**Kick-off: two-jaw hydraulic power chuck**

Job shops that turn valve bodies, pipe fittings and forgings on CNC lathes need a power chuck with two opposed jaws, because their odd shapes don't seat in three. We plan 600 a year. The works cost must stay under €1,100, including whatever mounts it.

It has to fit what customers already own:
- **Spindle:** A2-6 nose, six M12 bolts on a 133.4 mm circle. For other lathes they own mounting plates with a 170 mm js5 spigot, 5 mm high, on the same bolt circle. Those must fit too.
- **Drawtube:** M60 x 2, moved by a rotary cylinder with at most 23.2 kN and 20 mm of travel.
- **Stocked top jaws:** 1.5 mm x 60 degree serrations, 14 mm slot, M12 screws 25 mm apart.

Targets:
- Total grip at rest of at least 50 kN at full pull.
- Jaw travel of at least 6.5 mm on diameter.
- Work 20 to 90 mm across, held in forms up to 25 mm deep that the customer cuts himself.
- Bores gripped from inside at half the cylinder force.
- Speed up to 4,500 rpm, with at least 15 kN of grip left there.
- 45 mm bar passes through the middle. When no bar is run, the middle is closed to chips.
- At most 25 kg and 155 mm from spindle face to jaw front, with mounting parts.
- Everything turns inside a 260 mm swing at every jaw setting.
- Rim run-out when mounted of at most 0.03 mm.

The chuck works in coolant and steel chips, several shifts a day. Operators will grease it once a shift at most, and won't take it apart to do so.

The designer's answer:

**What the cylinder must become**

1. **Load cases.** 50 kN from 23.2 kN asks for a force ratio of at least 2.2 after friction. I design for 61 kN, or 30.5 kN a jaw, acting 19 mm in front of the chuck's face. The second case is speed: a jaw set of about 1.6 kg at 58 mm radius throws 1.6 x 0.058 x 471² = 20.6 kN outward at 4,500 rpm. The third is bore gripping, which reverses every force at half the pull.

2. **Wedges, not levers.** A bell-crank lever would also turn pull into grip. Its rounded nose would push the jaw with some 39 kN on a line: at 30 mm wide and 10 mm radius that is 0.418 x √(39,000 x 206,000 / 300) = 2,160 N/mm². A sliding hook spreads the same force over flats at under 150 N/mm². So one plunger carries two inclined T-grooves, and each jaw has a T-shaped hook in one of them. Both jaws move equally, and the same groove pushes them out again.

3. **Eleven degrees, 17.5 mm.** I keep 2.5 mm of the cylinder's travel for setting the drawtube. 17.5 x tan 11° = 3.4 mm a jaw, 6.8 mm on diameter. At 10 degrees the same stroke gives only 6.2 mm. At 15 degrees the grip falls to about 48 kN. Both miss. At 12 degrees it is 57.3 kN, barely 1 kN above what 4,500 rpm asks for at rest.

   The friction sum at 0.08 and mid-stroke:
   - Tipping moment: 30.5 kN x 46.5 mm + 38.7 kN x 25 mm = 2.4 kN m.
   - Over about 47 mm of guide this is 51 kN a side, so the drag is 2 x 0.08 x 51 = 8.2 kN, and each wedge carries about 38.7 kN.
   - Two wedges need 2 x 38.7 x tan 15.6° = 21.6 kN. The remainder covers the plunger's rub in its bore.

**Room for wedges between six bolts**

4. **A bore that cuts the bolt holes.** The bolts' clearance holes start 60 mm from the axis. A 118 mm plunger would stay clear of them, but its lips outside the hooks would be under 7 mm thick at the rear. I take a 130 mm bore, let it open into the holes and scallop the plunger's rim at 15 mm diameter. The lips are then about 13 mm thick there, and the body's bore backs them.

5. **Body 210 x 90 mm, 42CrMo4.** A 230 mm body adds over 4 kg and breaks the 25 kg limit. Each guide has lips 20 mm thick over a jaw flange 58 mm wide and 15.46 mm thick at its outer part, with 0.04 mm of play. The guide is 62 mm wide inside, so its roots can be rounded to R1.5 beside the flange.

6. **Master jaws and plunger, 20MnCr5.** These faces slide under full load, so they are case-hardened and ground. The cheaper route serves the body: tempered steel, hardened only at the guides and the bore.

**A drawtube that turns and a plunger that can't**

7. **Separate draw nut.** The wedges stop the plunger from turning, so a thread cut in it could be screwed onto the drawtube only by turning the whole chuck. A loose nut with a 70 mm collar is trapped by a retaining ring with 0.2 mm of end play. Six M6 screws hold the ring at 3.9 kN each. Prying can double that to 8 kN, against a class 12.9 proof load of 19.5 kN. That leaves out preload and fatigue, which have to be worked out before release. A sprung 4 mm ball in one of twelve flutes keeps the unloaded nut from creeping.

8. **Solid stops.** Forward, the plunger meets the floor of its bore. Rearward, the ring meets the mounting plate.

**Many spindles, one body**

9. **Adapter plate.** An A2-6 taper cut into the body would shut out customers' own plates. The body therefore has a 170 H6 recess, and a 17 mm plate carries the taper.

**Jaws the customer cuts**

10. **Soft jaws 85 x 35 x 34.9 mm, C45.** Their outer ends stop 10 mm short of the master jaws'. Flush with them, each would throw 0.09 x 0.098 x 471² = 2.0 kN more at 4,500 rpm. The soft jaws stand 16 mm apart open and 9.2 mm shut, so 20 mm work has metal to be cut from. Above the keyway there are 31 mm for a 25 mm form. Nine teeth outward (13.5 mm), about 9 mm remains between a 90 mm form and the screw counterbores. A T-nut and two M12 screws clamp each jaw.

**Chips out, grease in**

11. **Cover with sleeve and lugs.** The 56 mm sleeve still overlaps the plunger by 4 mm at full stroke. Two lugs fill the guides above the jaws' heels with 0.5 mm of room. The 52 mm bore takes a dust plug held by its O-ring.

12. **One nipple a jaw,** sunk in the outer end. Drillings lead grease to the flange, the hook and the plunger's lips.

**Making 600 a year**

Forging dies for body and jaws would have to be repaid by 600 chucks a year, and the fitted faces would still need milling and grinding. At €1,100 every machined piece starts from bar.
- Body: turn, mill both guides in one straight run, drill, harden locally, grind, balance. The bolt holes are finished before the bore breaks into them.
- Master jaws: mill, drill, broach the T-slot, case-harden, grind. Round reliefs give the wheel its run-out.
- Plunger: turn, then mill the T-grooves on a tilted fixture. They are open at both ends. Case-harden, grind.
- Nut, ring, cover, plug and plate: turn, then mill or drill. The plate is also hardened and ground.
- Soft jaws and T-nuts: mill. The T-nut's neck is ground.
- Detent spring: coil from wire.
- Bought: cap screws (four M12 x 30, six M6 x 16, four M6 x 20, four M5 x 8), set screws (one M5, four M4), 4 mm ball, 48.5 x 2 O-ring, two M6 grease nipples.

**Assembly**

1. Fit nipples and grease plugs to the master jaws.
2. Pass each jaw in through the plunger bore from the rear and slide it outward.
3. Lay the nut in the plunger, screw on the ring, then add ball, spring and set screw.
4. Set the jaws about 8 mm inward and start the grooves on the hooks. The plunger drives the jaws out as it goes home.
5. Fit adapter plate, cover and plug.
6. Slide in the T-nuts, set both soft jaws on the same tooth and tighten.
7. Test stroke and grip, then balance.

**Check against the brief**

The model that follows lacks two things that this list asks for: the coating under grip and the wipers against chips. Both hold up its release, as do the open sums and the tests under grip, bores and speed.

- Grip 50 kN: 61 kN estimated with fresh grease; to be tested. Poorly greased, at friction 0.15, I expect about 38 kN, which misses. The chuck depends on its grease. At top speed it could then lose the work, so the master jaws' hooks and flanges must get a low-friction coating that still gives 50 kN after a missed greasing. Even that leaves only 2 x (25 - 20.6) = 9 kN at 4,500 rpm, so until the chuck is greased the manual holds it to 4,000 rpm. There a jaw throws 20.6 x (4,000 / 4,500)² = 16.3 kN, and 2 x (25 - 16.3) = 17 kN is left. Which coating lasts has to be tested, and it adds cost.
- Travel 6.5 mm: met, 6.8 mm.
- Work 20 to 90 mm, form 25 mm deep: met.
- Bores at half force: to be tested. The guide floor starts only at 65 mm radius, so the reversed moment has a short base. Full force would in time fatigue the outer ends of jaws and lips. Since the pressure is easily left up, the manual allows bore work only with a reducing valve that holds the cylinder's push to half; some lathes will need one fitted. At 4,500 rpm each jaw's throw still adds 20.6 kN, which no valve limits, so the test must be run at that speed too. The work then bears 15.3 + 20.6 = 36 kN a jaw, more than full force gives at rest. The outer ends' fatigue must first be calculated for that; if they fail, they need more thickness or lighter jaws.
- 4,500 rpm with 15 kN left: to be tested, and the weakest point. With fresh grease, a plain sum with uncut jaws leaves 2 x (30.5 - 20.6) = 20 kN. Wedge friction should hold more when work is clamped at rest. Cut jaws help; heavier jaws must run slower. For 90 mm work, 0.83 kg of each jaw set sits 13.5 mm further out and throws 0.83 x 0.0135 x 471² = 2.5 kN more. Hardly cut, that leaves 2 x (30.5 - 23.1) = 14.8 kN, a miss, so the manual must have the customer mill such soft jaws lighter when cutting the form. With 12 degree wedges and soft jaws flush with the master jaws' ends, 2 x (28.7 - 22.6) = 12 kN would be left, which is short. The shorter soft jaws alone would bring that to 2 x (28.7 - 20.6) = 16 kN. But 15 kN needs 2 x 20.6 + 15 = 56 kN at rest, which grease a few hours old may not give at 12 degrees. At 11 degrees, 57.3 x tan 16.6° / tan 15.6° = 61 kN at rest keeps 5 kN in hand for that. Poorly greased, the 38 kN at rest is less than the 41 kN that both jaws throw, so it misses. The grip at speed is to be tested also at the end of a shift, and with outset jaws.
- Bar 45 mm: met, 52 mm with the plug out and the soft jaws cut to suit. Closed to chips: met at the bore by the plug, missed at the jaws' heels, where 0.5 mm gaps can still pass fine chips. Each lug needs a wiper that closes them; its shape and fixing have to be worked out, and its life in coolant is to be tested.
- Mass 25 kg: met, 22.3 kg, or about 23 kg with the six M12 bolts.
- Length 155 mm: met, 138 mm.
- Swing 260 mm: met, 216 mm with jaws fully outset.
- Run-out 0.03 mm: to be tested. The loosest H6/js5 pair alone allows 0.034 mm, so such a chuck is tapped true before its plate screws are tightened.
- Existing spindle, drawtube and top jaws: met by the standard faces. Plates: spigot and bolts fit, but a customer's own plate must also stop the ring, so its opening has to be clearly smaller than the ring's 111 mm. Customers still have to be asked for these openings; a wider one needs an added stop.
- Grease once a shift without dismantling: access met; the interval is to be tested.
- Several shifts a day: life isn't shown. It needs a fatigue sum for hooks, guide lips and plunger lips at full grip.
- Cost €1,100: not costed; due before release, with mounting bolts, coating and wipers. Bar stock, local hardening of the body and plain C45 jaws serve it.

design.py (build123d, millimetres) builds the pieces and their assembly, and ends with product, the parts list, where each made piece names the folder of its shop programs. Its other words: bodies: what moves as one, the first standing still; joins: how the copies of a body hold; joints: a tree, each at 0 in the pose drawn; holds_by: the pair that keeps a setting, or hand, or load; stops: copies that meet at the end of a range; couples: gears, screws, belts and cables; followers: pushed along until they touch; springs: their two ends; order: each copy with the way it comes from, and how far; show: about six seconds of the product at work; stands: false if it is held, hung or bolted down; mounted: what a wall, door or bench holds; spins: how it spins; part_of: the larger machine; yearly: how many are made in a year; spec: the ratings, loads, sizes and flows of such a product; tolerances: datums, sizes and fits that matter, by piece.

FILE: design.py
"""Two-jaw wedge-hook power chuck, 210 mm, with an adapter plate for an A2-6 spindle nose.

Pieces are drawn with the spindle axis along z, the chuck's face toward +z and the jaws along x.
"""
import math

from build123d import *


PLAY = 0.04  # between ground faces: in the guides, the wedges and the plunger bore
ROOM = 0.4  # between faces that only pass each other
EDGE = 0.5  # chamfer on edges and at the mouths of holes
POINT = 118  # of a drill
PITCH = {4: 0.7, 5: 0.8, 6: 1, 8: 1.25, 10: 1.5, 12: 1.75}
CORE = {4: 3.3, 5: 4.2, 6: 5, 8: 6.8, 10: 8.5, 12: 10.2}
CLEAR = {5: 5.5, 6: 6.6, 12: 13.5}
HEAD = {5: (8.5, 4), 6: (10, 5), 12: (18, 10)}  # ISO 4762: diameter, key

# Body; levels are counted from its face
BODY_D, BODY_L = 210, 90
BEVEL_R, BEVEL_Z = 2, 3.5
RING_MARKS, MARK_DEEP = (98, 164), 0.5  # centring rings on the face
DOTS, DOT_D = [(-93, -26), (89, 26), (93, 26)], 2.5  # one dot numbers guide 1, two dots guide 2
BOLT, BOLT_PCD, BOLT_SINK_D, BOLT_SINK = 12, 133.4, 20, 13  # A2-6; the bolts go in at the lathe
BOLT_ANGLES = (60, 90, 120, 240, 270, 300)
STOP, STOP_PCD, STOP_DEEP = 8, 178, 15  # tapped holes for work stops
FACE_ANGLES = (60, 120, 240, 300)
EYE, EYE_DEEP, EYE_Z = 10, 17, -45  # for the lifting eye
RECESS_D, RECESS_DEEP = 170, 5  # 8-inch power chuck recess
BORE_D, BORE_Z = 130, -22  # plunger bore, open to the bolt holes; its floor is the forward stop
RUNOUT_D, RUNOUT_W, CENTRE_D = 132, 3, 58  # wheel run-out at that floor, and the hole for the cover's sleeve
GUIDE_W, UNDERCUT_W, TROUGH_W = 35, 62, 30
UNDERCUT_R = 1.5  # roots of the guides' lips and floors, clear of the jaw's flange
LIP_Z, FLOOR_Z, TROUGH_Z = -20, -35.5, -38
MOUTH = 1  # chamfer where a guide meets the rim, and a web slot the bore
WEB_SLOT_W, WEB_SLOT_X = 16, 73  # clears the wedge's web
GUIDE_MOUTH_X = math.sqrt(BODY_D ** 2 - GUIDE_W ** 2) / 2 - MOUTH
SLOT_MOUTH_X = math.sqrt(BORE_D ** 2 - WEB_SLOT_W ** 2) / 2 + MOUTH

# Master jaw, drawn open; x is counted from its outer end
JAW_OUT = 103
JAW_L, SEAT_L = 71, 64.5  # beyond the seat, the T-slot's floor runs on under the cover's lug
FLANGE_W, PAD_W, PAD_Z = 58, 28, -37
END_FLAT, END_BEVEL = 38, 3
NICK_D, NICK_DEEP, NICK_ANGLE = 3, 1, 45  # round wheel run-out between neck and flange
TOOTH, TOOTH_ANGLE, TOOTH_TIP, SEAT_Z = 1.5, 60, 0.4, 1.5  # 8-inch jaw seat, 1.5 x 60 degrees
NECK_W, SEAT_TOP = GUIDE_W - PLAY, SEAT_Z + TOOTH_TIP
FLANGE_FRONT, FLANGE_BACK = LIP_Z - PLAY / 2, FLOOR_Z + PLAY / 2
TOOTH_ROOT = TOOTH / 4 / math.tan(math.radians(TOOTH_ANGLE / 2))
SLOT_W, TEE_W, TEE_TOP, TEE_FLOOR, TEE_CORNER = 14, 22, -8.5, -17.5, 3.5  # 8-inch jaw seat, slot 14

# Wedge. The plunger's lips reach forward into a step in the jaw's back; under load the body's bore backs them
WEDGE_ANGLE, STROKE = 11, 17.5
SLOPE = math.tan(math.radians(WEDGE_ANGLE))
JAW_STROKE = STROKE * SLOPE
WEDGE_X, WEDGE_END_Z, STEP_X, STEP_Z = 35, -74, 68, -31  # inner face at the pad's level, rear end, and the step
HOOK_W, HOOK_T, WEB_W, WEB_X, WEB_END_X = 30, 11, 14, WEB_SLOT_X, 60
WEB_R, WEB_SIDE_R = 7, 1.5  # fillets at the web's root
UNDERCUT, LEAD = 0.3, 2  # of each round relief below its ground face, and the lead-in of hook and groove
RELIEF_D, RELIEF_DEEP, RELIEF_UP = 8, 0.5, 0.5  # round relief across the hook's front end
ROOT_D, ROOT_L, ROOT_Y, ROOT_UP = 5, 44, WEB_W / 2 + 0.5, 2  # round relief along the root of each wing of the hook
ROUND_D, ROUND_Y = HOOK_T + 2 * UNDERCUT, 16.5  # the T-groove's sides are fully round
# x is the normal of the wedge's inner face, z runs forward along it
WEDGE = Pos(WEDGE_X, 0, PAD_Z) * Rot(0, -WEDGE_ANGLE, 0)
JAW_WEDGE = Pos(-JAW_OUT, 0, 0) * WEDGE
WEDGE_L = (PAD_Z - WEDGE_END_Z) / math.cos(math.radians(WEDGE_ANGLE))
RELIEF = JAW_WEDGE * Pos(HOOK_T + RELIEF_D / 2 - RELIEF_DEEP, 0, RELIEF_UP)
ROOT = JAW_WEDGE * Pos(HOOK_T + ROOT_D / 2 - UNDERCUT, 0, ROOT_UP)
NICK_Y, NICK_Z = NECK_W / 2 + NICK_D / 2 - NICK_DEEP, FLANGE_FRONT + NICK_D / 2 - UNDERCUT

# Grease ways; each ends in a closed groove or on a covered sliding face
NIPPLE, NIPPLE_Z, WELL_D, WELL_DEEP, NIPPLE_TAP = 6, -27.5, 15, 12.5, 8  # depths
GREASE_PLUG, GREASE_PLUG_TAP, CROSS_X, FEED_D, FEED_Y = 4, 5.5, -27, 2.5, 22  # to both faces of the flange
GROOVE_W, GROOVE_DEEP, GROOVE_OUT, GROOVE_IN = 5, 0.6, -9, -58
HOOK_FEED_D, HOOK_FEED_ANGLE, HOOK_FEED_AT = 4, 40, -15.5  # through the web to the hook's inner face
HOOK_GROOVE_W, HOOK_GROOVE_DEEP, WING_FEED_Y = 3, 1, 12  # across it, through both wings and on through the lips
HOOK_GROOVE = JAW_WEDGE * Pos(0, 0, HOOK_FEED_AT) * Rot(0, -90, 0)
HOOK_FEED = Pos(HOOK_GROOVE.position) * Rot(0, -90 - HOOK_FEED_ANGLE, 0)
HOOK_FEED_L = (NIPPLE_Z - HOOK_FEED.position.Z) / math.sin(math.radians(HOOK_FEED_ANGLE))
GALLERY_L = CORE[NIPPLE] / 2 - (HOOK_FEED * Pos(0, 0, -HOOK_FEED_L)).position.X

# Stroke marks: the jaws grip only while the index on jaw 1 stands between the two ticks beside its guide
INDEX_X, TICK_L = -20.5 * TOOTH, 5
TICK_XS = (-JAW_OUT - INDEX_X, JAW_STROKE - JAW_OUT - INDEX_X)

# Soft jaw and T-nut; the soft jaw's levels are counted from the serration's pitch line
SOFT_OUT, SOFT_IN, SOFT_H, KEYWAY_H = 10, 95, 34.5, 3.5  # the first two are its ends, inward from the master jaw's outer end
JAW_SCREW, JAW_SCREW_L, SCREW_END, SCREW_GAP = 12, 30, 24, 25  # 8-inch jaw seat, M12 at 25
SCREW_XS = (-SCREW_END, -SCREW_END - SCREW_GAP)
JAW_SINK_D, JAW_SINK = 19, 22  # depth
NUT_L, NUT_W, NUT_HEAD, NUT_NECK, NUT_KEY = 46, 21, 8, 12.5, SLOT_W - 0.02  # the ground neck keys the soft jaw

# Cover and dust plug
COVER_D = 83
COVER_T, COVER_FLATS, COVER_PLAY = 7, 66, 0.12  # the flats clear the master jaws
LUG_W, LUG_Z, LUG_R = GUIDE_W - 2 * EDGE, TEE_FLOOR + EDGE, 5  # two lugs fill the guides down to the jaws' heels
THROUGH_D, SLEEVE_D, COVER_L = 52, 56, 43.5
COVER_SCREW, COVER_SCREW_L, COVER_PCD, COVER_SINK_D, COVER_SINK, COVER_TAP = 5, 8, 71, 9.5, 5.5, 8  # depths
PLUG_D = 54.5
PLUG_RIM, PLUG_L, LEAD_IN = 2, 13, 2
PULLER, PULLER_TAP = 6, 7  # a screw in this thread draws the plug
ORING_D, ORING_CORD, GLAND_W, GLAND_Z = 48.5, 2, 2.65, -7.5

# Plunger, retaining ring and draw nut; levels are counted from the ring's seat in the plunger
RING_D, RING_T, RING_PLAY, RING_SINK = 111, 11, 0.08, 2  # a recess in the plunger centres the ring
PLATE_Z = RECESS_DEEP - BODY_L  # the adapter's front face is the rear stop
PLUNGER_Z = PLATE_Z + STROKE + RING_T
PLUNGER_L = BORE_Z - PLUNGER_Z
CHANNEL_Z = STEP_Z - EDGE - PLUNGER_Z
CHANNEL_W, CHANNEL_CORNER, CHANNEL_R, HUB_W = 66, 4, 1, 62  # room for the jaws, on both sides of a hub round the sleeve
SCALLOP_D = 15  # the mounting bolts pass through the plunger's rim
PLUNGER_WEDGE = Pos(0, 0, -PLUNGER_Z) * WEDGE
LIP_X = WEDGE_X + HOOK_T / math.cos(math.radians(WEDGE_ANGLE)) + (PAD_Z - PLUNGER_Z - CHANNEL_Z) * SLOPE
NOTCH_W, NOTCH_X, NOTCH_R = 36, 38, 4  # the wedges pass through the ring
RING_SCREW, RING_SCREW_L, RING_PCD, RING_TAP = 6, 16, 90, 13
RING_ANGLES = (45, 90, 135, 225, 270, 315)
M6_SINK_D, M6_SINK = 11, 6.5
DRAW_THREAD, DRAW_PITCH = 60, 2  # M60 x 2 drawtube
BARREL_D, BARREL_L = 66, RING_T + 1  # at full stroke the nut stops 2 ahead of the A2-6 nose
COLLAR_D, COLLAR_T, NUT_FRONT, END_PLAY = 70, 5, 12, 0.2  # the collar pulls, the front face pushes
STOP_LIP_Z, THREAD_RELIEF_D, THREAD_RELIEF_W = 9, 61, 3  # the drawtube bottoms on a lip
WRENCH_W, WRENCH_R = 10, 3.5  # four notches in that lip take the wrench
FLUTES, FLUTE_D, FLUTE_DEEP, FLUTE_L = 12, 10, 0.6, 9  # shallow and without a lip: the ball climbs out at 31 degrees
DETENT_ANGLE, BALL_D, SET_SCREW, SET_SCREW_R, SET_SCREW_TAP = 67.5, 4, 5, 54.5, 8
SPRING_D, WIRE, SPRING_COILS, SPRING_FREE = 3.8, 0.6, 12, 17
DETENT = Rot(0, 0, DETENT_ANGLE) * Pos(0, 0, -RING_T / 2) * Rot(0, 90, 0)  # z points outward
FLUTE_PCD, FLUTE_ANGLES = BARREL_D + FLUTE_D - 2 * FLUTE_DEEP, [DETENT_ANGLE + 360 * k / FLUTES for k in range(FLUTES)]
BALL_R = (BARREL_D + BALL_D) / 2 - FLUTE_DEEP
SPRING_R = BALL_R + math.sqrt((BALL_D / 2) ** 2 - (SPRING_D / 2 - WIRE) ** 2)
SPRING_L = SET_SCREW_R - SET_SCREW - SPRING_R

# Adapter plate
PLATE_D, PLATE_T = RECESS_D, 17  # js5 in the H6 recess: the fit centres the chuck
TAPER_D, TAPER_ANGLE, BUTTON_D, BUTTON_DEEP = 106.375, 7.125, 19.5, 8.5  # A2-6 nose
TAPER_SMALL = TAPER_D - 2 * PLATE_T * math.tan(math.radians(TAPER_ANGLE))
PLATE_SCREW, PLATE_SCREW_L, PLATE_PCD, PLATE_TAP = 6, 20, 150, 12
PLATE_ANGLES = (30, 150, 210, 330)
JACK, JACK_ANGLES = 8, (45, 225)  # jacking threads lift the plate out of the recess

# Grease nipple, DIN 71412 A
GREASE_NIPPLE_D = NIPPLE  # thread, major diameter
GREASE_NIPPLE_DEEP = 5.5  # length of the thread
GREASE_NIPPLE_AF = 7  # hexagon, across flats
GREASE_NIPPLE_BODY = 3  # height of the hexagon
GREASE_NIPPLE_ANGLE = 0  # the head's lean from the thread's axis
GREASE_NIPPLE_Z = 3  # height at which the head's axis leaves the thread's
GREASE_NIPPLE_OUT = 0  # along the head's axis to its foot
GREASE_NIPPLE_HEAD = 6.5  # diameter of the head's bead, which the coupler grips

DOWN = (Align.CENTER, Align.CENTER, Align.MAX)
UP = (Align.CENTER, Align.CENTER, Align.MIN)
FLIP = Rot(180, 0, 0)
SIDES = (Rot(0, 0, 0), Rot(0, 0, 180))


def circle_of(pcd, angles, z=0):
    return [Pos(0, 0, z) * Rot(0, 0, a) * Pos(pcd / 2, 0, 0) for a in angles]


def mirrored(half):
    """A whole outline from its half on the side of +u."""
    return half + [(-u, v) for u, v in reversed(half)]


def pilot_depth(size, depth):
    return depth + 3 * PITCH[size]


def tapped_hole(size, depth):
    CounterSinkHole(size / 2, size / 2 + EDGE, depth, 90)
    Cylinder(CORE[size] / 2, pilot_depth(size, depth), align=DOWN, mode=Mode.SUBTRACT)


def turned(outline):
    """The blank that an outline of (radius, z) sweeps."""
    with BuildPart() as blank:
        with BuildSketch(Plane.XZ):
            Polygon(*outline, align=None)
        revolve(axis=Axis.Z)
    return blank.part


def drilled(d, depth):
    """What a drill takes out, from z = 0 down; the depth is that of its full diameter."""
    return turned([(0, 0), (0, -depth - d / 2 / math.tan(math.radians(POINT / 2))), (d / 2, -depth), (d / 2, 0)])


def vee(length, depth):
    """What a 90 degree point cuts on its way along y."""
    with BuildPart() as groove:
        with BuildSketch(Plane.XZ):
            Polygon((-depth, 0), (0, -depth), (depth, 0), align=None)
        extrude(amount=length / 2, both=True)
        with GridLocations(0, length, 1, 2):
            Cone(0, depth, depth, align=DOWN)
    return groove.part


def pocket(corners, corner_r, floor_r):
    """What a corner-radius mill takes out of an outline, from above down to z = 0."""
    with BuildPart() as room:
        with BuildSketch() as outline:
            Polygon(*corners, align=None)
            fillet(outline.vertices(), corner_r)
        extrude(amount=FLANGE_W, dir=(0, 0, 1))
        fillet(room.edges().group_by(Axis.Z)[0], floor_r)
    return room.part


def serration(first, count):
    """The grooves of a jaw seat that faces +z with its pitch line at z = 0, from x = first toward -x."""
    with BuildPart() as grooves:
        with BuildSketch(Plane.XZ):
            half = (TOOTH_ROOT + TOOTH_TIP) * math.tan(math.radians(TOOTH_ANGLE / 2))
            with Locations([(first - k * TOOTH, 0) for k in range(count)]):
                Polygon((0, -TOOTH_ROOT), (half, TOOTH_TIP), (-half, TOOTH_TIP), align=None)
        extrude(amount=GUIDE_W, both=True)
    return grooves.part


def make_body():
    r, neck = BODY_D / 2, CENTRE_D / 2
    with BuildPart() as body:
        add(turned([(neck, -COVER_T), (neck, BORE_Z), (RUNOUT_D / 2, BORE_Z), (RUNOUT_D / 2, BORE_Z - RUNOUT_W),
                    (BORE_D / 2, BORE_Z - RUNOUT_W), (BORE_D / 2, PLATE_Z + EDGE), (BORE_D / 2 + EDGE, PLATE_Z),
                    (RECESS_D / 2, PLATE_Z), (RECESS_D / 2, EDGE - BODY_L), (RECESS_D / 2 + EDGE, -BODY_L),
                    (r - 2 * EDGE, -BODY_L), (r, 2 * EDGE - BODY_L), (r, -BEVEL_Z), (r - BEVEL_R, 0),
                    (COVER_D / 2, 0), (COVER_D / 2, -COVER_T)]))
        for d in RING_MARKS:
            add(turned([(d / 2 - MARK_DEEP, 0), (d / 2, -MARK_DEEP), (d / 2 + MARK_DEEP, 0)]), mode=Mode.SUBTRACT)
        with BuildSketch(Plane.YZ) as guide:  # both guides, in one run
            Polygon(*mirrored([(TROUGH_W / 2, TROUGH_Z), (TROUGH_W / 2, FLOOR_Z), (UNDERCUT_W / 2, FLOOR_Z),
                               (UNDERCUT_W / 2, LIP_Z), (GUIDE_W / 2, LIP_Z), (GUIDE_W / 2, -EDGE),
                               (GUIDE_W / 2 + EDGE, 0)]), align=None)
            fillet([corner for corner in guide.vertices() if abs(corner.X) > FLANGE_W / 2], UNDERCUT_R)
        extrude(amount=r, both=True, mode=Mode.SUBTRACT)
        with BuildSketch():  # chamfers at the guides' mouths
            with PolarLocations(GUIDE_MOUTH_X + GUIDE_W / 2, 2):
                RegularPolygon(GUIDE_W, 4)
        extrude(amount=LIP_Z, mode=Mode.SUBTRACT)
        with BuildSketch(Plane.XY.offset(TROUGH_Z)):  # web slots, chamfered at the bore
            SlotCenterToCenter(2 * WEB_SLOT_X, WEB_SLOT_W)
            with PolarLocations(SLOT_MOUTH_X - WEB_SLOT_W / 2, 2):
                RegularPolygon(WEB_SLOT_W, 4)
        extrude(amount=-BODY_L, mode=Mode.SUBTRACT)
        with Locations(circle_of(BOLT_PCD, BOLT_ANGLES)):
            CounterSinkHole(BOLT_SINK_D / 2, BOLT_SINK_D / 2 + EDGE, BOLT_SINK, 90)
            Hole(CLEAR[BOLT] / 2)
        with Locations(circle_of(STOP_PCD, FACE_ANGLES)):
            tapped_hole(STOP, STOP_DEEP)
        with Locations(circle_of(COVER_PCD, FACE_ANGLES, -COVER_T)):
            tapped_hole(COVER_SCREW, COVER_TAP)
        with Locations([place * FLIP for place in circle_of(PLATE_PCD, PLATE_ANGLES, PLATE_Z)]):
            tapped_hole(PLATE_SCREW, PLATE_TAP)
        with Locations(Pos(0, r, EYE_Z) * Rot(-90, 0, 0)):
            tapped_hole(EYE, EYE_DEEP)
        with Locations(DOTS):
            Cone(0, DOT_D / 2, DOT_D / 2, align=DOWN, mode=Mode.SUBTRACT)
        with Locations([(x, -GUIDE_W / 2) for x in TICK_XS]):
            add(vee(2 * TICK_L, MARK_DEEP), mode=Mode.SUBTRACT)
    return body.part


def tee_slot():
    """Section (y, z) of the master jaw's T-slot."""
    return mirrored([(TEE_W / 2 - TEE_CORNER, TEE_FLOOR), (TEE_W / 2, TEE_FLOOR + TEE_CORNER), (TEE_W / 2, TEE_TOP - EDGE),
                     (TEE_W / 2 - EDGE, TEE_TOP), (SLOT_W / 2, TEE_TOP), (SLOT_W / 2, SEAT_TOP)])


def wedge_side(off, z):
    """Where the line that lies `off` outside the wedge's inner face crosses level z: (x, z) in the jaw."""
    return WEDGE_X - JAW_OUT + off / math.cos(math.radians(WEDGE_ANGLE)) + (PAD_Z - z) * SLOPE, z


def web_outline():
    """Corners (x, z) of the web: inner face, rear end, and the outer edge up to the pad."""
    return [wedge_side(0, PAD_Z), wedge_side(0, WEDGE_END_Z), (WEB_END_X - JAW_OUT, WEDGE_END_Z), (WEB_X - JAW_OUT, PAD_Z)]


def jaw_pockets(stock=0):
    """What is milled from each side of the wedge, as (outline in x and z, y of the floor): the step, then the web's side."""
    step, rear, below = STEP_X - JAW_OUT, WEDGE_END_Z - 2 * RELIEF_D, PAD_Z - RELIEF_D - 1
    heel, root, hook = -JAW_L - RELIEF_D, WEB_X - JAW_OUT + 2 * WEB_R, HOOK_T + stock
    return [([(heel, STEP_Z), (heel, below), (step, below), (step, STEP_Z)], HOOK_W / 2),
            ([wedge_side(hook, STEP_Z), wedge_side(hook, rear), (step, rear), (step, STEP_Z)], WEB_W / 2),
            ([(step - RELIEF_D, PAD_Z), (step - RELIEF_D, rear), (step + 1, rear), (root, PAD_Z)], WEB_W / 2)]


def make_master_jaw():
    neck, wing, front, back = NECK_W / 2, FLANGE_W / 2, FLANGE_FRONT, FLANGE_BACK
    with BuildPart() as jaw:
        with BuildSketch(Plane.YZ):  # the slide
            Polygon(*mirrored([(PAD_W / 2, PAD_Z), (PAD_W / 2, back), (wing, back), (wing, front), (neck, front), (neck, SEAT_TOP)]), align=None)
            Polygon(*tee_slot(), align=None, mode=Mode.SUBTRACT)
            with Locations([Pos(s * NICK_Y, NICK_Z) * Rot(0, 0, -s * NICK_ANGLE) * Pos(0, NICK_D) for s in (1, -1)]):
                SlotCenterToCenter(2 * NICK_D, NICK_D, rotation=90, mode=Mode.SUBTRACT)
        extrude(amount=-JAW_L)
        with BuildSketch():  # bevels keep the flange inside the rim
            Polygon((0, END_FLAT / 2), (0, wing), (-END_BEVEL, wing), align=None)
            mirror(about=Plane.XZ)
        extrude(amount=PAD_Z, mode=Mode.SUBTRACT)
        heel = [(-SEAT_L, wing), (-2 * SEAT_L, wing), (-2 * SEAT_L, -wing), (-SEAT_L, -wing)]
        add(Pos(0, 0, TEE_FLOOR) * pocket(heel, RELIEF_D / 2, WEB_SIDE_R), mode=Mode.SUBTRACT)
        add(Pos(0, 0, SEAT_Z) * serration(0, round(SEAT_L / TOOTH) + 1), mode=Mode.SUBTRACT)
        add(Pos(INDEX_X, neck, SEAT_TOP) * Rot(-90, 0, 0) * vee(2 * TICK_L, MARK_DEEP), mode=Mode.SUBTRACT)
        with BuildSketch(Plane.XZ):  # the web
            Polygon(*web_outline(), align=None)
        extrude(amount=PAD_W / 2 - 1, both=True)
        fillet(jaw.edges().sort_by_distance((WEB_X - JAW_OUT, 0, PAD_Z))[0], WEB_R)
        with BuildSketch(Plane.XZ):  # the hook
            Polygon(wedge_side(0, STEP_Z), wedge_side(0, WEDGE_END_Z), wedge_side(HOOK_T, WEDGE_END_Z), wedge_side(HOOK_T, STEP_Z), align=None)
        extrude(amount=HOOK_W / 2, both=True)
        split(bisect_by=Plane(JAW_WEDGE * Rot(0, 90, 0)))  # the inner face runs out through the slide's heel
        add(JAW_WEDGE * Pos(0, 0, -WEDGE_L - 2 * EDGE) * Rot(0, -90, 0) * vee(FLANGE_W, LEAD + 2 * EDGE), mode=Mode.SUBTRACT)
        for s in (1, -1):
            for corners, y in jaw_pockets():
                add(Pos(0, s * y, 0) * Rot(-90 * s, 0, 0) * pocket([(x, -s * z) for x, z in corners], RELIEF_D / 2, WEB_SIDE_R), mode=Mode.SUBTRACT)
            with BuildPart(mode=Mode.PRIVATE) as relief:
                Cylinder(RELIEF_D / 2, wing, align=UP)
                fillet(relief.edges().sort_by(Axis.Z)[0], WEB_SIDE_R)
            add(RELIEF * Pos(0, s * WEB_W / 2, 0) * Rot(-90 * s, 0, 0) * relief.part, mode=Mode.SUBTRACT)
            add(ROOT * Pos(0, s * ROOT_Y, -ROOT_L) * FLIP * drilled(ROOT_D, ROOT_L), mode=Mode.SUBTRACT)
            for z, inner in ((front, GROOVE_IN), (back, CROSS_X)):  # closed grease grooves in both faces of the flange
                with BuildSketch(Plane.XY.offset(z)):
                    with Locations(((inner + GROOVE_OUT) / 2, s * FEED_Y)):
                        SlotCenterToCenter(GROOVE_OUT - inner, GROOVE_W)
                extrude(amount=GROOVE_DEEP, both=True, mode=Mode.SUBTRACT)
            with Locations((CROSS_X, s * FEED_Y, front)):
                Hole(FEED_D / 2, front - back)
            with Locations(Pos(CROSS_X, s * wing, NIPPLE_Z) * Rot(-90 * s, 0, 0)):  # plugged cross drilling
                Hole(CORE[GREASE_PLUG] / 2, wing)
                Hole(GREASE_PLUG / 2, GREASE_PLUG_TAP)
            with Locations(HOOK_GROOVE * Pos(0, s * WING_FEED_Y, 0)):
                Hole(FEED_D / 2, HOOK_T + 1)
        with BuildSketch(HOOK_GROOVE):
            SlotCenterToCenter(2 * WING_FEED_Y, HOOK_GROOVE_W, rotation=90)
        extrude(amount=-HOOK_GROOVE_DEEP, mode=Mode.SUBTRACT)
        with Locations(HOOK_FEED):
            Hole(HOOK_FEED_D / 2, HOOK_FEED_L)
        with Locations(Pos(0, 0, NIPPLE_Z) * Rot(0, 90, 0)):
            CounterSinkHole(WELL_D / 2, WELL_D / 2 + EDGE, WELL_DEEP, 90)
            Hole(NIPPLE / 2, WELL_DEEP + NIPPLE_TAP)
            add(drilled(CORE[NIPPLE], GALLERY_L), mode=Mode.SUBTRACT)
    return jaw.part


def make_soft_jaw():
    with BuildPart() as jaw:
        with Locations((-(SOFT_OUT + SOFT_IN) / 2, 0, SOFT_H)):
            Box(SOFT_IN - SOFT_OUT, GUIDE_W, SOFT_H + TOOTH_TIP, align=DOWN)
        chamfer(jaw.edges().filter_by(Axis.Z), EDGE)
        chamfer(jaw.edges().group_by(Axis.Z)[-1], EDGE)
        Box(2 * SOFT_IN, SLOT_W, 2 * KEYWAY_H, mode=Mode.SUBTRACT)
        add(FLIP * serration(-TOOTH / 2, int(SOFT_IN / TOOTH)), mode=Mode.SUBTRACT)
        with Locations([(x, 0, SOFT_H) for x in SCREW_XS]):
            CounterSinkHole(JAW_SINK_D / 2, JAW_SINK_D / 2 + EDGE, JAW_SINK, 90)
            Hole(CLEAR[JAW_SCREW] / 2)
    return jaw.part


def make_t_nut():
    with BuildPart() as nut:
        with BuildSketch(Plane.YZ):
            Polygon(*mirrored([(NUT_W / 2 - TEE_CORNER, -NUT_HEAD), (NUT_W / 2, TEE_CORNER - NUT_HEAD), (NUT_W / 2, 0),
                               (NUT_KEY / 2, 0), (NUT_KEY / 2, NUT_NECK)]), align=None)
        extrude(amount=NUT_L / 2, both=True)
        with GridLocations(SCREW_GAP, 0, 2, 1):
            Hole(JAW_SCREW / 2)
    return nut.part


def channel_outline():
    """Corners (x, y) of the room for one jaw in the plunger's front."""
    return mirrored([(CHANNEL_W / 2, HUB_W / 2), (CHANNEL_W / 2, BORE_D / 2 + 2 * CHANNEL_CORNER)])


def lead_ins():
    """The lines along which a T-groove's mouth is chamfered: the lips' faces, and both sides of the neck."""
    x, y = LIP_X - 2 * EDGE, (WEB_W + ROOM) / 2 - 2 * EDGE
    return [((x, -ROUND_Y), (x, ROUND_Y)), *[((x - LEAD, s * y), (BORE_D / 2 + LEAD, s * y)) for s in (1, -1)]]


def make_plunger():
    r, bore, ring = (BORE_D - PLAY) / 2, (SLEEVE_D + ROOM) / 2, (RING_D + RING_PLAY) / 2
    barrel, collar = (BARREL_D + ROOM) / 2, (COLLAR_D + ROOM) / 2
    with BuildPart() as plunger:
        add(turned([(collar, 0), (ring, 0), (ring, -RING_SINK), (r - 2 * EDGE, -RING_SINK), (r, 2 * EDGE - RING_SINK),
                    (r, PLUNGER_L - 2 * EDGE), (r - 2 * EDGE, PLUNGER_L), (bore, PLUNGER_L), (bore, NUT_FRONT + END_PLAY),
                    (barrel, NUT_FRONT + END_PLAY), (barrel, COLLAR_T + EDGE), (collar, COLLAR_T + EDGE)]))
        with BuildSketch(*[Plane(side * PLUNGER_WEDGE) for side in SIDES]):  # the two T-grooves
            with Locations((HOOK_T / 2, 0)):
                Rectangle(HOOK_T + PLAY, 2 * ROUND_Y)
                with GridLocations(0, 2 * ROUND_Y, 1, 2):
                    Circle(ROUND_D / 2)
            Rectangle(r, WEB_W + ROOM, align=(Align.MIN, Align.CENTER))
        extrude(amount=PLUNGER_L, both=True, mode=Mode.SUBTRACT)
        with Locations([side * Pos(0, 0, CHANNEL_Z) for side in SIDES]):
            add(Rot(0, 0, -90) * pocket(channel_outline(), CHANNEL_CORNER, CHANNEL_R), mode=Mode.SUBTRACT)
            for (x0, y0), (x1, y1) in lead_ins():
                along = Pos((x0 + x1) / 2, (y0 + y1) / 2) * Rot(0, 0, 90 * (y0 == y1))
                add(along * vee(math.dist((x0, y0), (x1, y1)), LEAD + 2 * EDGE), mode=Mode.SUBTRACT)
        with Locations([side * PLUNGER_WEDGE * Pos(HOOK_T, s * WING_FEED_Y, HOOK_FEED_AT) * Rot(0, 90, 0) for side in SIDES for s in (1, -1)]):
            Cylinder(FEED_D / 2, r, align=UP, mode=Mode.SUBTRACT)  # grease for the bore
        with Locations(circle_of(BOLT_PCD, BOLT_ANGLES)):
            Hole(SCALLOP_D / 2)
        with Locations([place * FLIP for place in circle_of(RING_PCD, RING_ANGLES)]):
            tapped_hole(RING_SCREW, RING_TAP)
    return plunger.part


def make_retaining_ring():
    r, bore = RING_D / 2, (BARREL_D + ROOM) / 2
    with BuildPart() as ring:
        add(turned([(bore, -RING_T), (r - EDGE, -RING_T), (r, EDGE - RING_T), (r, -EDGE), (r - EDGE, 0),
                    (bore + EDGE, 0), (bore, -EDGE)]))
        with BuildSketch():
            with PolarLocations(NOTCH_X + NOTCH_W / 2, 2):
                RectangleRounded(NOTCH_W, NOTCH_W, NOTCH_R)
        extrude(amount=-RING_T, mode=Mode.SUBTRACT)
        with Locations([place * FLIP for place in circle_of(RING_PCD, RING_ANGLES, -RING_T)]):
            CounterBoreHole(CLEAR[RING_SCREW] / 2, M6_SINK_D / 2, M6_SINK)
        with Locations(DETENT * Pos(0, 0, r)):
            Hole(CORE[SET_SCREW] / 2, r)
            Hole(SET_SCREW / 2, SET_SCREW_TAP)
    return ring.part


def make_draw_nut():
    r, thread, relief = BARREL_D / 2, DRAW_THREAD / 2, THREAD_RELIEF_D / 2
    with BuildPart() as nut:
        add(turned([(thread + EDGE, -BARREL_L), (r - EDGE, -BARREL_L), (r, EDGE - BARREL_L), (r, 0), (COLLAR_D / 2, 0),
                    (COLLAR_D / 2, COLLAR_T - EDGE), (COLLAR_D / 2 - EDGE, COLLAR_T), (r, COLLAR_T), (r, NUT_FRONT - EDGE),
                    (r - EDGE, NUT_FRONT), (THROUGH_D / 2, NUT_FRONT), (THROUGH_D / 2, STOP_LIP_Z),
                    (relief, STOP_LIP_Z), (relief, STOP_LIP_Z - THREAD_RELIEF_W), (thread, STOP_LIP_Z - THREAD_RELIEF_W),
                    (thread, EDGE - BARREL_L)]))
        with BuildSketch(Plane.XY.offset(STOP_LIP_Z)):
            for turn in (0, 90):
                RectangleRounded(DRAW_THREAD, WRENCH_W, WRENCH_R, rotation=turn)
        extrude(amount=BARREL_L, mode=Mode.SUBTRACT)
        with Locations(circle_of(FLUTE_PCD, FLUTE_ANGLES, -BARREL_L)):
            Hole(FLUTE_D / 2, FLUTE_L)
    return nut.part


def make_cover():
    r, bore, sleeve = (COVER_D - COVER_PLAY) / 2, THROUGH_D / 2, SLEEVE_D / 2
    with BuildPart() as cover:
        add(turned([(bore, -COVER_L), (sleeve - EDGE, -COVER_L), (sleeve, EDGE - COVER_L), (sleeve, -COVER_T),
                    (r - EDGE, -COVER_T), (r, EDGE - COVER_T), (r, 0), (PLUG_D / 2 + EDGE / 2, 0), (PLUG_D / 2, -EDGE / 2),
                    (PLUG_D / 2, -PLUG_RIM), (bore + EDGE, -PLUG_RIM), (bore, -PLUG_RIM - LEAD_IN)]))
        with BuildSketch(Plane.XY.offset(-COVER_T)) as lugs:
            Circle(sleeve + ROOM / 2)
            Rectangle(COVER_FLATS, LUG_W)
            fillet(lugs.vertices().sort_by_distance((0, 0, 0))[:4], LUG_R)
            Circle(sleeve, mode=Mode.SUBTRACT)
        extrude(amount=LUG_Z + COVER_T)
        Box(COVER_FLATS, COVER_D, COVER_L, align=DOWN, mode=Mode.INTERSECT)
        with Locations(circle_of(COVER_PCD, FACE_ANGLES)):
            CounterBoreHole(CLEAR[COVER_SCREW] / 2, COVER_SINK_D / 2, COVER_SINK)
    return cover.part


def make_dust_plug():
    rim, r = PLUG_D / 2 - ROOM / 4, THROUGH_D / 2 - ROOM / 4
    with BuildPart() as plug:
        add(turned([(0, -PLUG_L), (r - EDGE, -PLUG_L), (r, EDGE - PLUG_L), (r, GLAND_Z - GLAND_W / 2),
                    (ORING_D / 2, GLAND_Z - GLAND_W / 2), (ORING_D / 2, GLAND_Z + GLAND_W / 2), (r, GLAND_Z + GLAND_W / 2),
                    (r, -PLUG_RIM), (rim, -PLUG_RIM), (rim, -EDGE / 2), (rim - EDGE / 2, 0), (0, 0)]))
        tapped_hole(PULLER, PULLER_TAP)
    return plug.part


def make_adapter_plate():
    r, taper = PLATE_D / 2, math.tan(math.radians(TAPER_ANGLE))
    with BuildPart() as plate:
        add(turned([(TAPER_D / 2 - MOUTH * taper, MOUTH - PLATE_T), (TAPER_D / 2 + MOUTH * (1 - taper), -PLATE_T),
                    (r - 2 * EDGE, -PLATE_T), (r, 2 * EDGE - PLATE_T), (r, -2 * EDGE), (r - 2 * EDGE, 0), (TAPER_SMALL / 2, 0)]))
        with Locations(circle_of(BOLT_PCD, BOLT_ANGLES)):
            Hole(CLEAR[BOLT] / 2)
        with Locations([place * FLIP for place in circle_of(PLATE_PCD, PLATE_ANGLES, -PLATE_T)]):
            CounterBoreHole(CLEAR[PLATE_SCREW] / 2, M6_SINK_D / 2, M6_SINK)
        with Locations([place * FLIP for place in circle_of(PLATE_PCD, JACK_ANGLES, -PLATE_T)]):
            CounterSinkHole(JACK / 2, JACK / 2 + EDGE, counter_sink_angle=90)
        with Locations(circle_of(BOLT_PCD, (0, 180), -PLATE_T)):  # either pocket takes the drive button; two keep the balance
            Hole(BUTTON_D / 2, BUTTON_DEEP)
    return plate.part


def make_detent_spring():
    with BuildPart() as spring:
        Cylinder(SPRING_D / 2, SPRING_L, align=UP)
        Hole(SPRING_D / 2 - WIRE)
    return spring.part


def make_cap_screw(size, length):
    head, key = HEAD[size]
    with BuildPart() as screw:
        Cylinder(head / 2, size, align=UP)
        chamfer(screw.edges().sort_by(Axis.Z)[-1], size / 12)
        Cylinder(size / 2, length, align=DOWN)
        chamfer(screw.edges().sort_by(Axis.Z)[0], EDGE)
        with BuildSketch(Plane.XY.offset(size)):
            RegularPolygon(key / 2, 6, major_radius=False)
        extrude(amount=-size / 2, mode=Mode.SUBTRACT)
    return screw.part


def make_set_screw(size):
    with BuildPart() as screw:
        Cylinder(size / 2, size, align=DOWN)
        chamfer(screw.edges().sort_by(Axis.Z)[0], EDGE)
        with BuildSketch():
            RegularPolygon(size / 4, 6, major_radius=False)
        extrude(amount=-0.4 * size, mode=Mode.SUBTRACT)
    return screw.part


def make_grease_nipple_nipple():
    lean = math.radians(GREASE_NIPPLE_ANGLE)
    along = (math.sin(lean), 0, math.cos(lean))
    with BuildPart() as nipple:
        Cylinder(GREASE_NIPPLE_D / 2, GREASE_NIPPLE_DEEP, align=(Align.CENTER, Align.CENTER, Align.MAX))
        chamfer(nipple.edges().group_by(Axis.Z)[0], 0.6)
        with BuildSketch():
            RegularPolygon(GREASE_NIPPLE_AF / 2, 6, major_radius=False, rotation=30)  # a flat faces +x
        extrude(amount=GREASE_NIPPLE_BODY)
        with BuildSketch(Plane(origin=(0, 0, GREASE_NIPPLE_Z), x_dir=(along[2], 0, -along[0]), z_dir=(0, -1, 0))):  # half the head
            f = GREASE_NIPPLE_OUT
            Polygon((0, 0), (3, 0), (3, f), (2.45, f + 1.4), (2.45, f + 2.8), (GREASE_NIPPLE_HEAD / 2, f + 3.8), (GREASE_NIPPLE_HEAD / 2, f + 4.9), (1.6, f + 7.5), (0, f + 7.5), align=None)
        revolve(axis=Axis((0, 0, GREASE_NIPPLE_Z), along))
        with Locations(Plane(origin=(0, 0, GREASE_NIPPLE_Z), x_dir=(along[2], 0, -along[0]), z_dir=along).offset(GREASE_NIPPLE_OUT + 7.5)):
            Cylinder(1, 1, mode=Mode.SUBTRACT)
            with Locations((0, 0, -0.9)):
                Sphere(0.9)  # the ball that closes it
        with Locations((0, 0, -GREASE_NIPPLE_DEEP)):
            Cylinder(1.25, GREASE_NIPPLE_DEEP + GREASE_NIPPLE_Z, align=(Align.CENTER, Align.CENTER, Align.MIN), mode=Mode.SUBTRACT)
    return nipple.part


AXIS_H = BODY_D / 2
CHUCK = Location(Plane((0, 0, AXIS_H), x_dir=(0, 1, 0), z_dir=(1, 0, 0)))
JAWS = [CHUCK * side * Pos(JAW_OUT, 0, 0) for side in reversed(SIDES)]
PLUNGER = CHUCK * Pos(0, 0, PLUNGER_Z)

if __name__ == "__main__":
    master_jaw, soft_jaw, t_nut, nipple = make_master_jaw(), make_soft_jaw(), make_t_nut(), make_grease_nipple_nipple()
    jaw_screw, cover_screw = make_cap_screw(JAW_SCREW, JAW_SCREW_L), make_cap_screw(COVER_SCREW, COVER_SCREW_L)
    ring_screw, plate_screw = make_cap_screw(RING_SCREW, RING_SCREW_L), make_cap_screw(PLATE_SCREW, PLATE_SCREW_L)
    grease_plug = make_set_screw(GREASE_PLUG)
    assembly = Compound(children=[
        CHUCK * make_body(),  # Body-1
        *[jaw * master_jaw for jaw in JAWS],  # Master jaw
        *[jaw * Pos(-WELL_DEEP, 0, NIPPLE_Z) * Rot(0, 90, 0) * nipple for jaw in JAWS],  # Grease nipple
        *[jaw * Pos(CROSS_X, s * FLANGE_W / 2, NIPPLE_Z) * Rot(-90 * s, 0, 0) * grease_plug for jaw in JAWS for s in (1, -1)],  # Grease plug
        *[jaw * Pos(sum(SCREW_XS) / 2, 0, TEE_TOP) * t_nut for jaw in JAWS],  # T-nut
        *[jaw * Pos(0, 0, SEAT_Z) * soft_jaw for jaw in JAWS],  # Soft jaw
        *[jaw * Pos(x, 0, SEAT_Z + SOFT_H - JAW_SINK) * jaw_screw for jaw in JAWS for x in SCREW_XS],  # Jaw screw
        PLUNGER * make_plunger(),  # Wedge plunger-1
        PLUNGER * make_draw_nut(),  # Draw nut-1
        PLUNGER * make_retaining_ring(),  # Retaining ring-1
        *[PLUNGER * at * FLIP * ring_screw for at in circle_of(RING_PCD, RING_ANGLES, M6_SINK - RING_T)],  # Ring screw
        PLUNGER * DETENT * Pos(0, 0, BALL_R) * Sphere(BALL_D / 2),  # Detent ball-1
        PLUNGER * DETENT * Pos(0, 0, SPRING_R) * make_detent_spring(),  # Detent spring-1
        PLUNGER * DETENT * Pos(0, 0, SET_SCREW_R) * make_set_screw(SET_SCREW),  # Detent screw-1
        CHUCK * Pos(0, 0, PLATE_Z) * make_adapter_plate(),  # Adapter plate-1
        *[CHUCK * at * FLIP * plate_screw for at in circle_of(PLATE_PCD, PLATE_ANGLES, PLATE_Z - PLATE_T + M6_SINK)],  # Adapter screw
        CHUCK * make_cover(),  # Cover-1
        *[CHUCK * at * cover_screw for at in circle_of(COVER_PCD, FACE_ANGLES, -COVER_SINK)],  # Cover screw
        CHUCK * make_dust_plug(),  # Dust plug-1
        CHUCK * Pos(0, 0, GLAND_Z) * Torus((ORING_D + ORING_CORD) / 2, ORING_CORD / 2),  # O-ring-1
    ])


def copies(name, first, last):
    return [f"{name}-{k}" for k in range(first, last + 1)]


def on_detent(radius):
    return list((PLUNGER * DETENT * Pos(0, 0, radius)).position)


def jaw_copies(k):
    return [f"{name}-{k}" for name in ("Master jaw", "Grease nipple", "T-nut", "Soft jaw")] + \
        copies("Grease plug", 2 * k - 1, 2 * k) + copies("Jaw screw", 2 * k - 1, 2 * k)


def jaw_steps(k, out):
    """Master jaw k is fitted out, passed in through the plunger bore and slid outward; out is +1 or -1 along y."""
    return [{"group": f"jaw {k}", "steps": [
        {"put": [f"Master jaw-{k}"]},
        {"put": [f"Grease nipple-{k}"], "from": [0, out, 0], "travel": 25},
        {"put": [f"Grease plug-{2 * k - 1}"], "from": [0, 0, out], "travel": 10},
        {"put": [f"Grease plug-{2 * k}"], "from": [0, 0, -out], "travel": 10}]},
        {"put": [f"@jaw {k}"], "path": [[0, -out * (JAW_OUT - JAW_L * 2 / 3), 0], [-BODY_L - 10, 0, 0]]}]


PULL, GRIP = 23200, 61000  # newtons; the grip is that at rest, with fresh molybdenum grease (friction 0.08)
FRONT, REAR = [1, 0, 0], [-1, 0, 0]
OUTWARD = [b - a for a, b in zip(on_detent(0), on_detent(1))]
BLACK = "blackened steel"
product = {
    "name": "Two-jaw power chuck, 210 mm",
    "yearly": 600,
    "pieces": {
        "Body": {"folder": "body", "material": "alloy steel 42CrMo4", "finish": "ground steel"},
        "Master jaw": {"folder": "master_jaw", "material": "case-hardening steel 20MnCr5", "finish": "ground steel"},
        "Soft jaw": {"folder": "soft_jaw", "material": "steel C45", "finish": "steel"},
        "T-nut": {"folder": "t_nut", "material": "alloy steel 42CrMo4", "finish": BLACK},
        "Wedge plunger": {"folder": "plunger", "material": "case-hardening steel 20MnCr5", "finish": "ground steel"},
        "Draw nut": {"folder": "draw_nut", "material": "alloy steel 42CrMo4", "finish": "steel"},
        "Retaining ring": {"folder": "retaining_ring", "material": "alloy steel 42CrMo4", "finish": "steel"},
        "Adapter plate": {"folder": "adapter_plate", "material": "alloy steel 42CrMo4", "finish": "ground steel"},
        "Cover": {"folder": "cover", "material": "steel C45", "finish": BLACK},
        "Dust plug": {"folder": "dust_plug", "material": "steel C45", "finish": BLACK},
        "Detent spring": {"folder": "detent_spring", "material": "spring steel", "finish": "steel"},
        # all cap screws are class 12.9
        "Jaw screw": {"bought": f"ISO4762 M{JAW_SCREW}x{JAW_SCREW_L}", "finish": BLACK},
        "Cover screw": {"bought": f"ISO4762 M{COVER_SCREW}x{COVER_SCREW_L}", "finish": BLACK},
        "Ring screw": {"bought": f"ISO4762 M{RING_SCREW}x{RING_SCREW_L}", "finish": BLACK},
        "Adapter screw": {"bought": f"ISO4762 M{PLATE_SCREW}x{PLATE_SCREW_L}", "finish": BLACK},
        "Detent screw": {"bought": f"ISO4026 M{SET_SCREW}x{SET_SCREW}", "finish": BLACK},
        "Grease plug": {"bought": f"ISO4026 M{GREASE_PLUG}x{GREASE_PLUG}", "finish": BLACK},
        "Detent ball": {"bought": f"BALL {BALL_D}"},
        "O-ring": {"bought": f"ORING {ORING_D}x{ORING_CORD}", "material": "rubber NBR"},
        "Grease nipple": {"bought": "grease nipple M6, DIN 71412 A, straight", "material": "zinc steel", "finish": "zinc steel", "grams": 3.1,
                          "threads": [{"male": True, "d": NIPPLE, "pitch": PITCH[NIPPLE], "from": [0, 0, -GREASE_NIPPLE_DEEP], "to": [0, 0, 0]}]},
    },
    "bodies": {
        "body": ["Body-1"],
        "plunger": ["Wedge plunger-1", "Retaining ring-1", "Detent screw-1", "Detent spring-1", *copies("Ring screw", 1, 6)],
        "draw nut": ["Draw nut-1"],
        "ball": ["Detent ball-1"],
        # soft jaws and T-nuts are listed as fixed; loosened, they reset tooth by tooth, 2 inward or 9 outward
        "jaw 1": jaw_copies(1),
        "jaw 2": jaw_copies(2),
    },
    "joins": [["O-ring-1", "Cover-1", "press"],  # the squeezed O-ring holds the plug by friction
              ["Detent screw-1", "Retaining ring-1", "glue"],  # thread locker on the set screws; they can be undone
              *[[f"Grease plug-{k}", f"Master jaw-{(k + 1) // 2}", "glue"] for k in range(1, 5)]],
    "joints": [
        {"name": "pull", "type": "slide", "on": "body", "moves": "plunger", "at": [PLUNGER_Z, 0, AXIS_H], "axis": REAR, "range": [0, STROKE]},
        {"name": "jaw 1", "type": "slide", "on": "body", "moves": "jaw 1", "at": [LIP_Z, -WEB_X, AXIS_H], "axis": [0, 1, 0], "range": [0, JAW_STROKE]},
        {"name": "jaw 2", "type": "slide", "on": "body", "moves": "jaw 2", "at": [LIP_Z, WEB_X, AXIS_H], "axis": [0, -1, 0], "range": [0, JAW_STROKE]},
        {"name": "draw nut", "type": "hinge", "on": "plunger", "moves": "draw nut", "at": [PLUNGER_Z, 0, AXIS_H], "axis": FRONT,
         "holds_by": ["Detent ball-1", "Draw nut-1"]},
        {"name": "detent", "type": "slide", "on": "plunger", "moves": "ball", "at": on_detent(BALL_R), "axis": OUTWARD, "range": [0, FLUTE_DEEP]},
    ],
    "stops": [{"joint": "pull", "at": 0, "between": ["Wedge plunger-1", "Body-1"]},
              {"joint": "pull", "at": STROKE, "between": ["Retaining ring-1", "Adapter plate-1"]}],
    # wedges, not gears: the grooves' lips pull the jaws in, their floors push them out
    "couples": [{"follows": f"jaw {k}", "drive": "pull", "ratio": SLOPE, "between": [f"Master jaw-{k}", "Wedge plunger-1"]} for k in (1, 2)],
    "followers": [{"joint": "detent", "between": ["Detent ball-1", "Draw nut-1"], "toward": -1}],
    "springs": [{"copy": "Detent spring-1", "from": ["ball", on_detent(SPRING_R)], "to": ["plunger", on_detent(SPRING_R + SPRING_L)]}],
    "order": [
        {"put": ["Body-1"]},
        *jaw_steps(1, -1),
        *jaw_steps(2, 1),
        {"group": "plunger", "steps": [
            {"put": ["Wedge plunger-1"]},
            {"put": ["Draw nut-1"], "from": REAR, "travel": 15},
            {"put": ["Retaining ring-1"], "from": REAR, "travel": 40},
            {"put": copies("Ring screw", 1, 6), "from": REAR, "travel": 30},
            {"put": ["Detent ball-1"], "from": OUTWARD, "travel": 30},
            {"put": ["Detent spring-1"], "from": OUTWARD, "travel": 30},
            {"put": ["Detent screw-1"], "from": OUTWARD, "travel": 15}]},
        {"put": ["@plunger"], "from": REAR, "travel": 80},  # the jaws start 8 inward; the lead-ins catch them, and it drives them out
        {"put": ["Adapter plate-1"], "from": REAR, "travel": 20},
        {"put": copies("Adapter screw", 1, 4), "from": REAR, "travel": 35},
        {"put": ["Cover-1"], "from": FRONT, "travel": 65},
        {"put": copies("Cover screw", 1, 4), "from": FRONT, "travel": 20},
        {"group": "plug", "steps": [{"put": ["Dust plug-1"]}, {"put": ["O-ring-1"], "from": REAR, "travel": 10}]},
        {"put": ["@plug"], "from": FRONT, "travel": 20},
        {"put": ["T-nut-1"], "from": [0, -1, 0], "travel": 70},
        {"put": ["T-nut-2"], "from": [0, 1, 0], "travel": 70},
        {"put": copies("Soft jaw", 1, 2), "from": FRONT, "travel": 15},
        {"put": copies("Jaw screw", 1, 4), "from": FRONT, "travel": 60},
    ],
    "spins": {"axis": FRONT, "at": [0, 0, AXIS_H]},  # the lathe's spindle carries and turns it
    "show": [{"move": {"pull": STROKE}, "seconds": 1.5}, {"move": {"spin": 720}, "seconds": 3}, {"move": {"pull": 0}, "seconds": 1.5}],
    "stands": False,
    "mounted": ["Adapter plate-1"],  # six M12 bolts, not drawn, clamp body and adapter together to the spindle
    "part_of": "CNC lathe",
    "tolerances": {"Body": {"features": [{"at": [RECESS_D / 2, 0, PLATE_Z - RECESS_DEEP / 2], "size": "H6"}]},
                   "Adapter plate": {"features": [{"at": [PLATE_D / 2, 0, -RECESS_DEEP / 2], "size": "js5"}]}},
    "spec": {
        "size": [SEAT_Z + SOFT_H + PLATE_T - PLATE_Z, BODY_D, BODY_D],
        "grams": 22300,
        "mates": [["Body-1", "power chuck 8 in"], ["Adapter plate-1", "A2-6 chuck"], ["Soft jaw-1", "jaw 8 in"],
                  ["Soft jaw-2", "jaw 8 in"], ["Draw nut-1", f"M{DRAW_THREAD}x{DRAW_PITCH}"]],
        # one cylinder on the lathe drives both jaws; each is listed with half of its pull
        "work": [{"drive": "pull", "by": "fluid", "out": f"jaw {k}", "travel": round(JAW_STROKE, 1), "newtons": GRIP / 2, "rated": PULL / 2} for k in (1, 2)],
        "loads": [{"on": "Draw nut-1", "newtons": PULL, "way": REAR},
                  *[{"on": f"Soft jaw-{k}", "newtons": GRIP / 2, "way": [0, out, 0], "at": [SEAT_Z + SOFT_H / 2, out * (JAW_OUT - SOFT_IN), AXIS_H]}
                    for k, out in ((1, -1), (2, 1))]],
    },
}
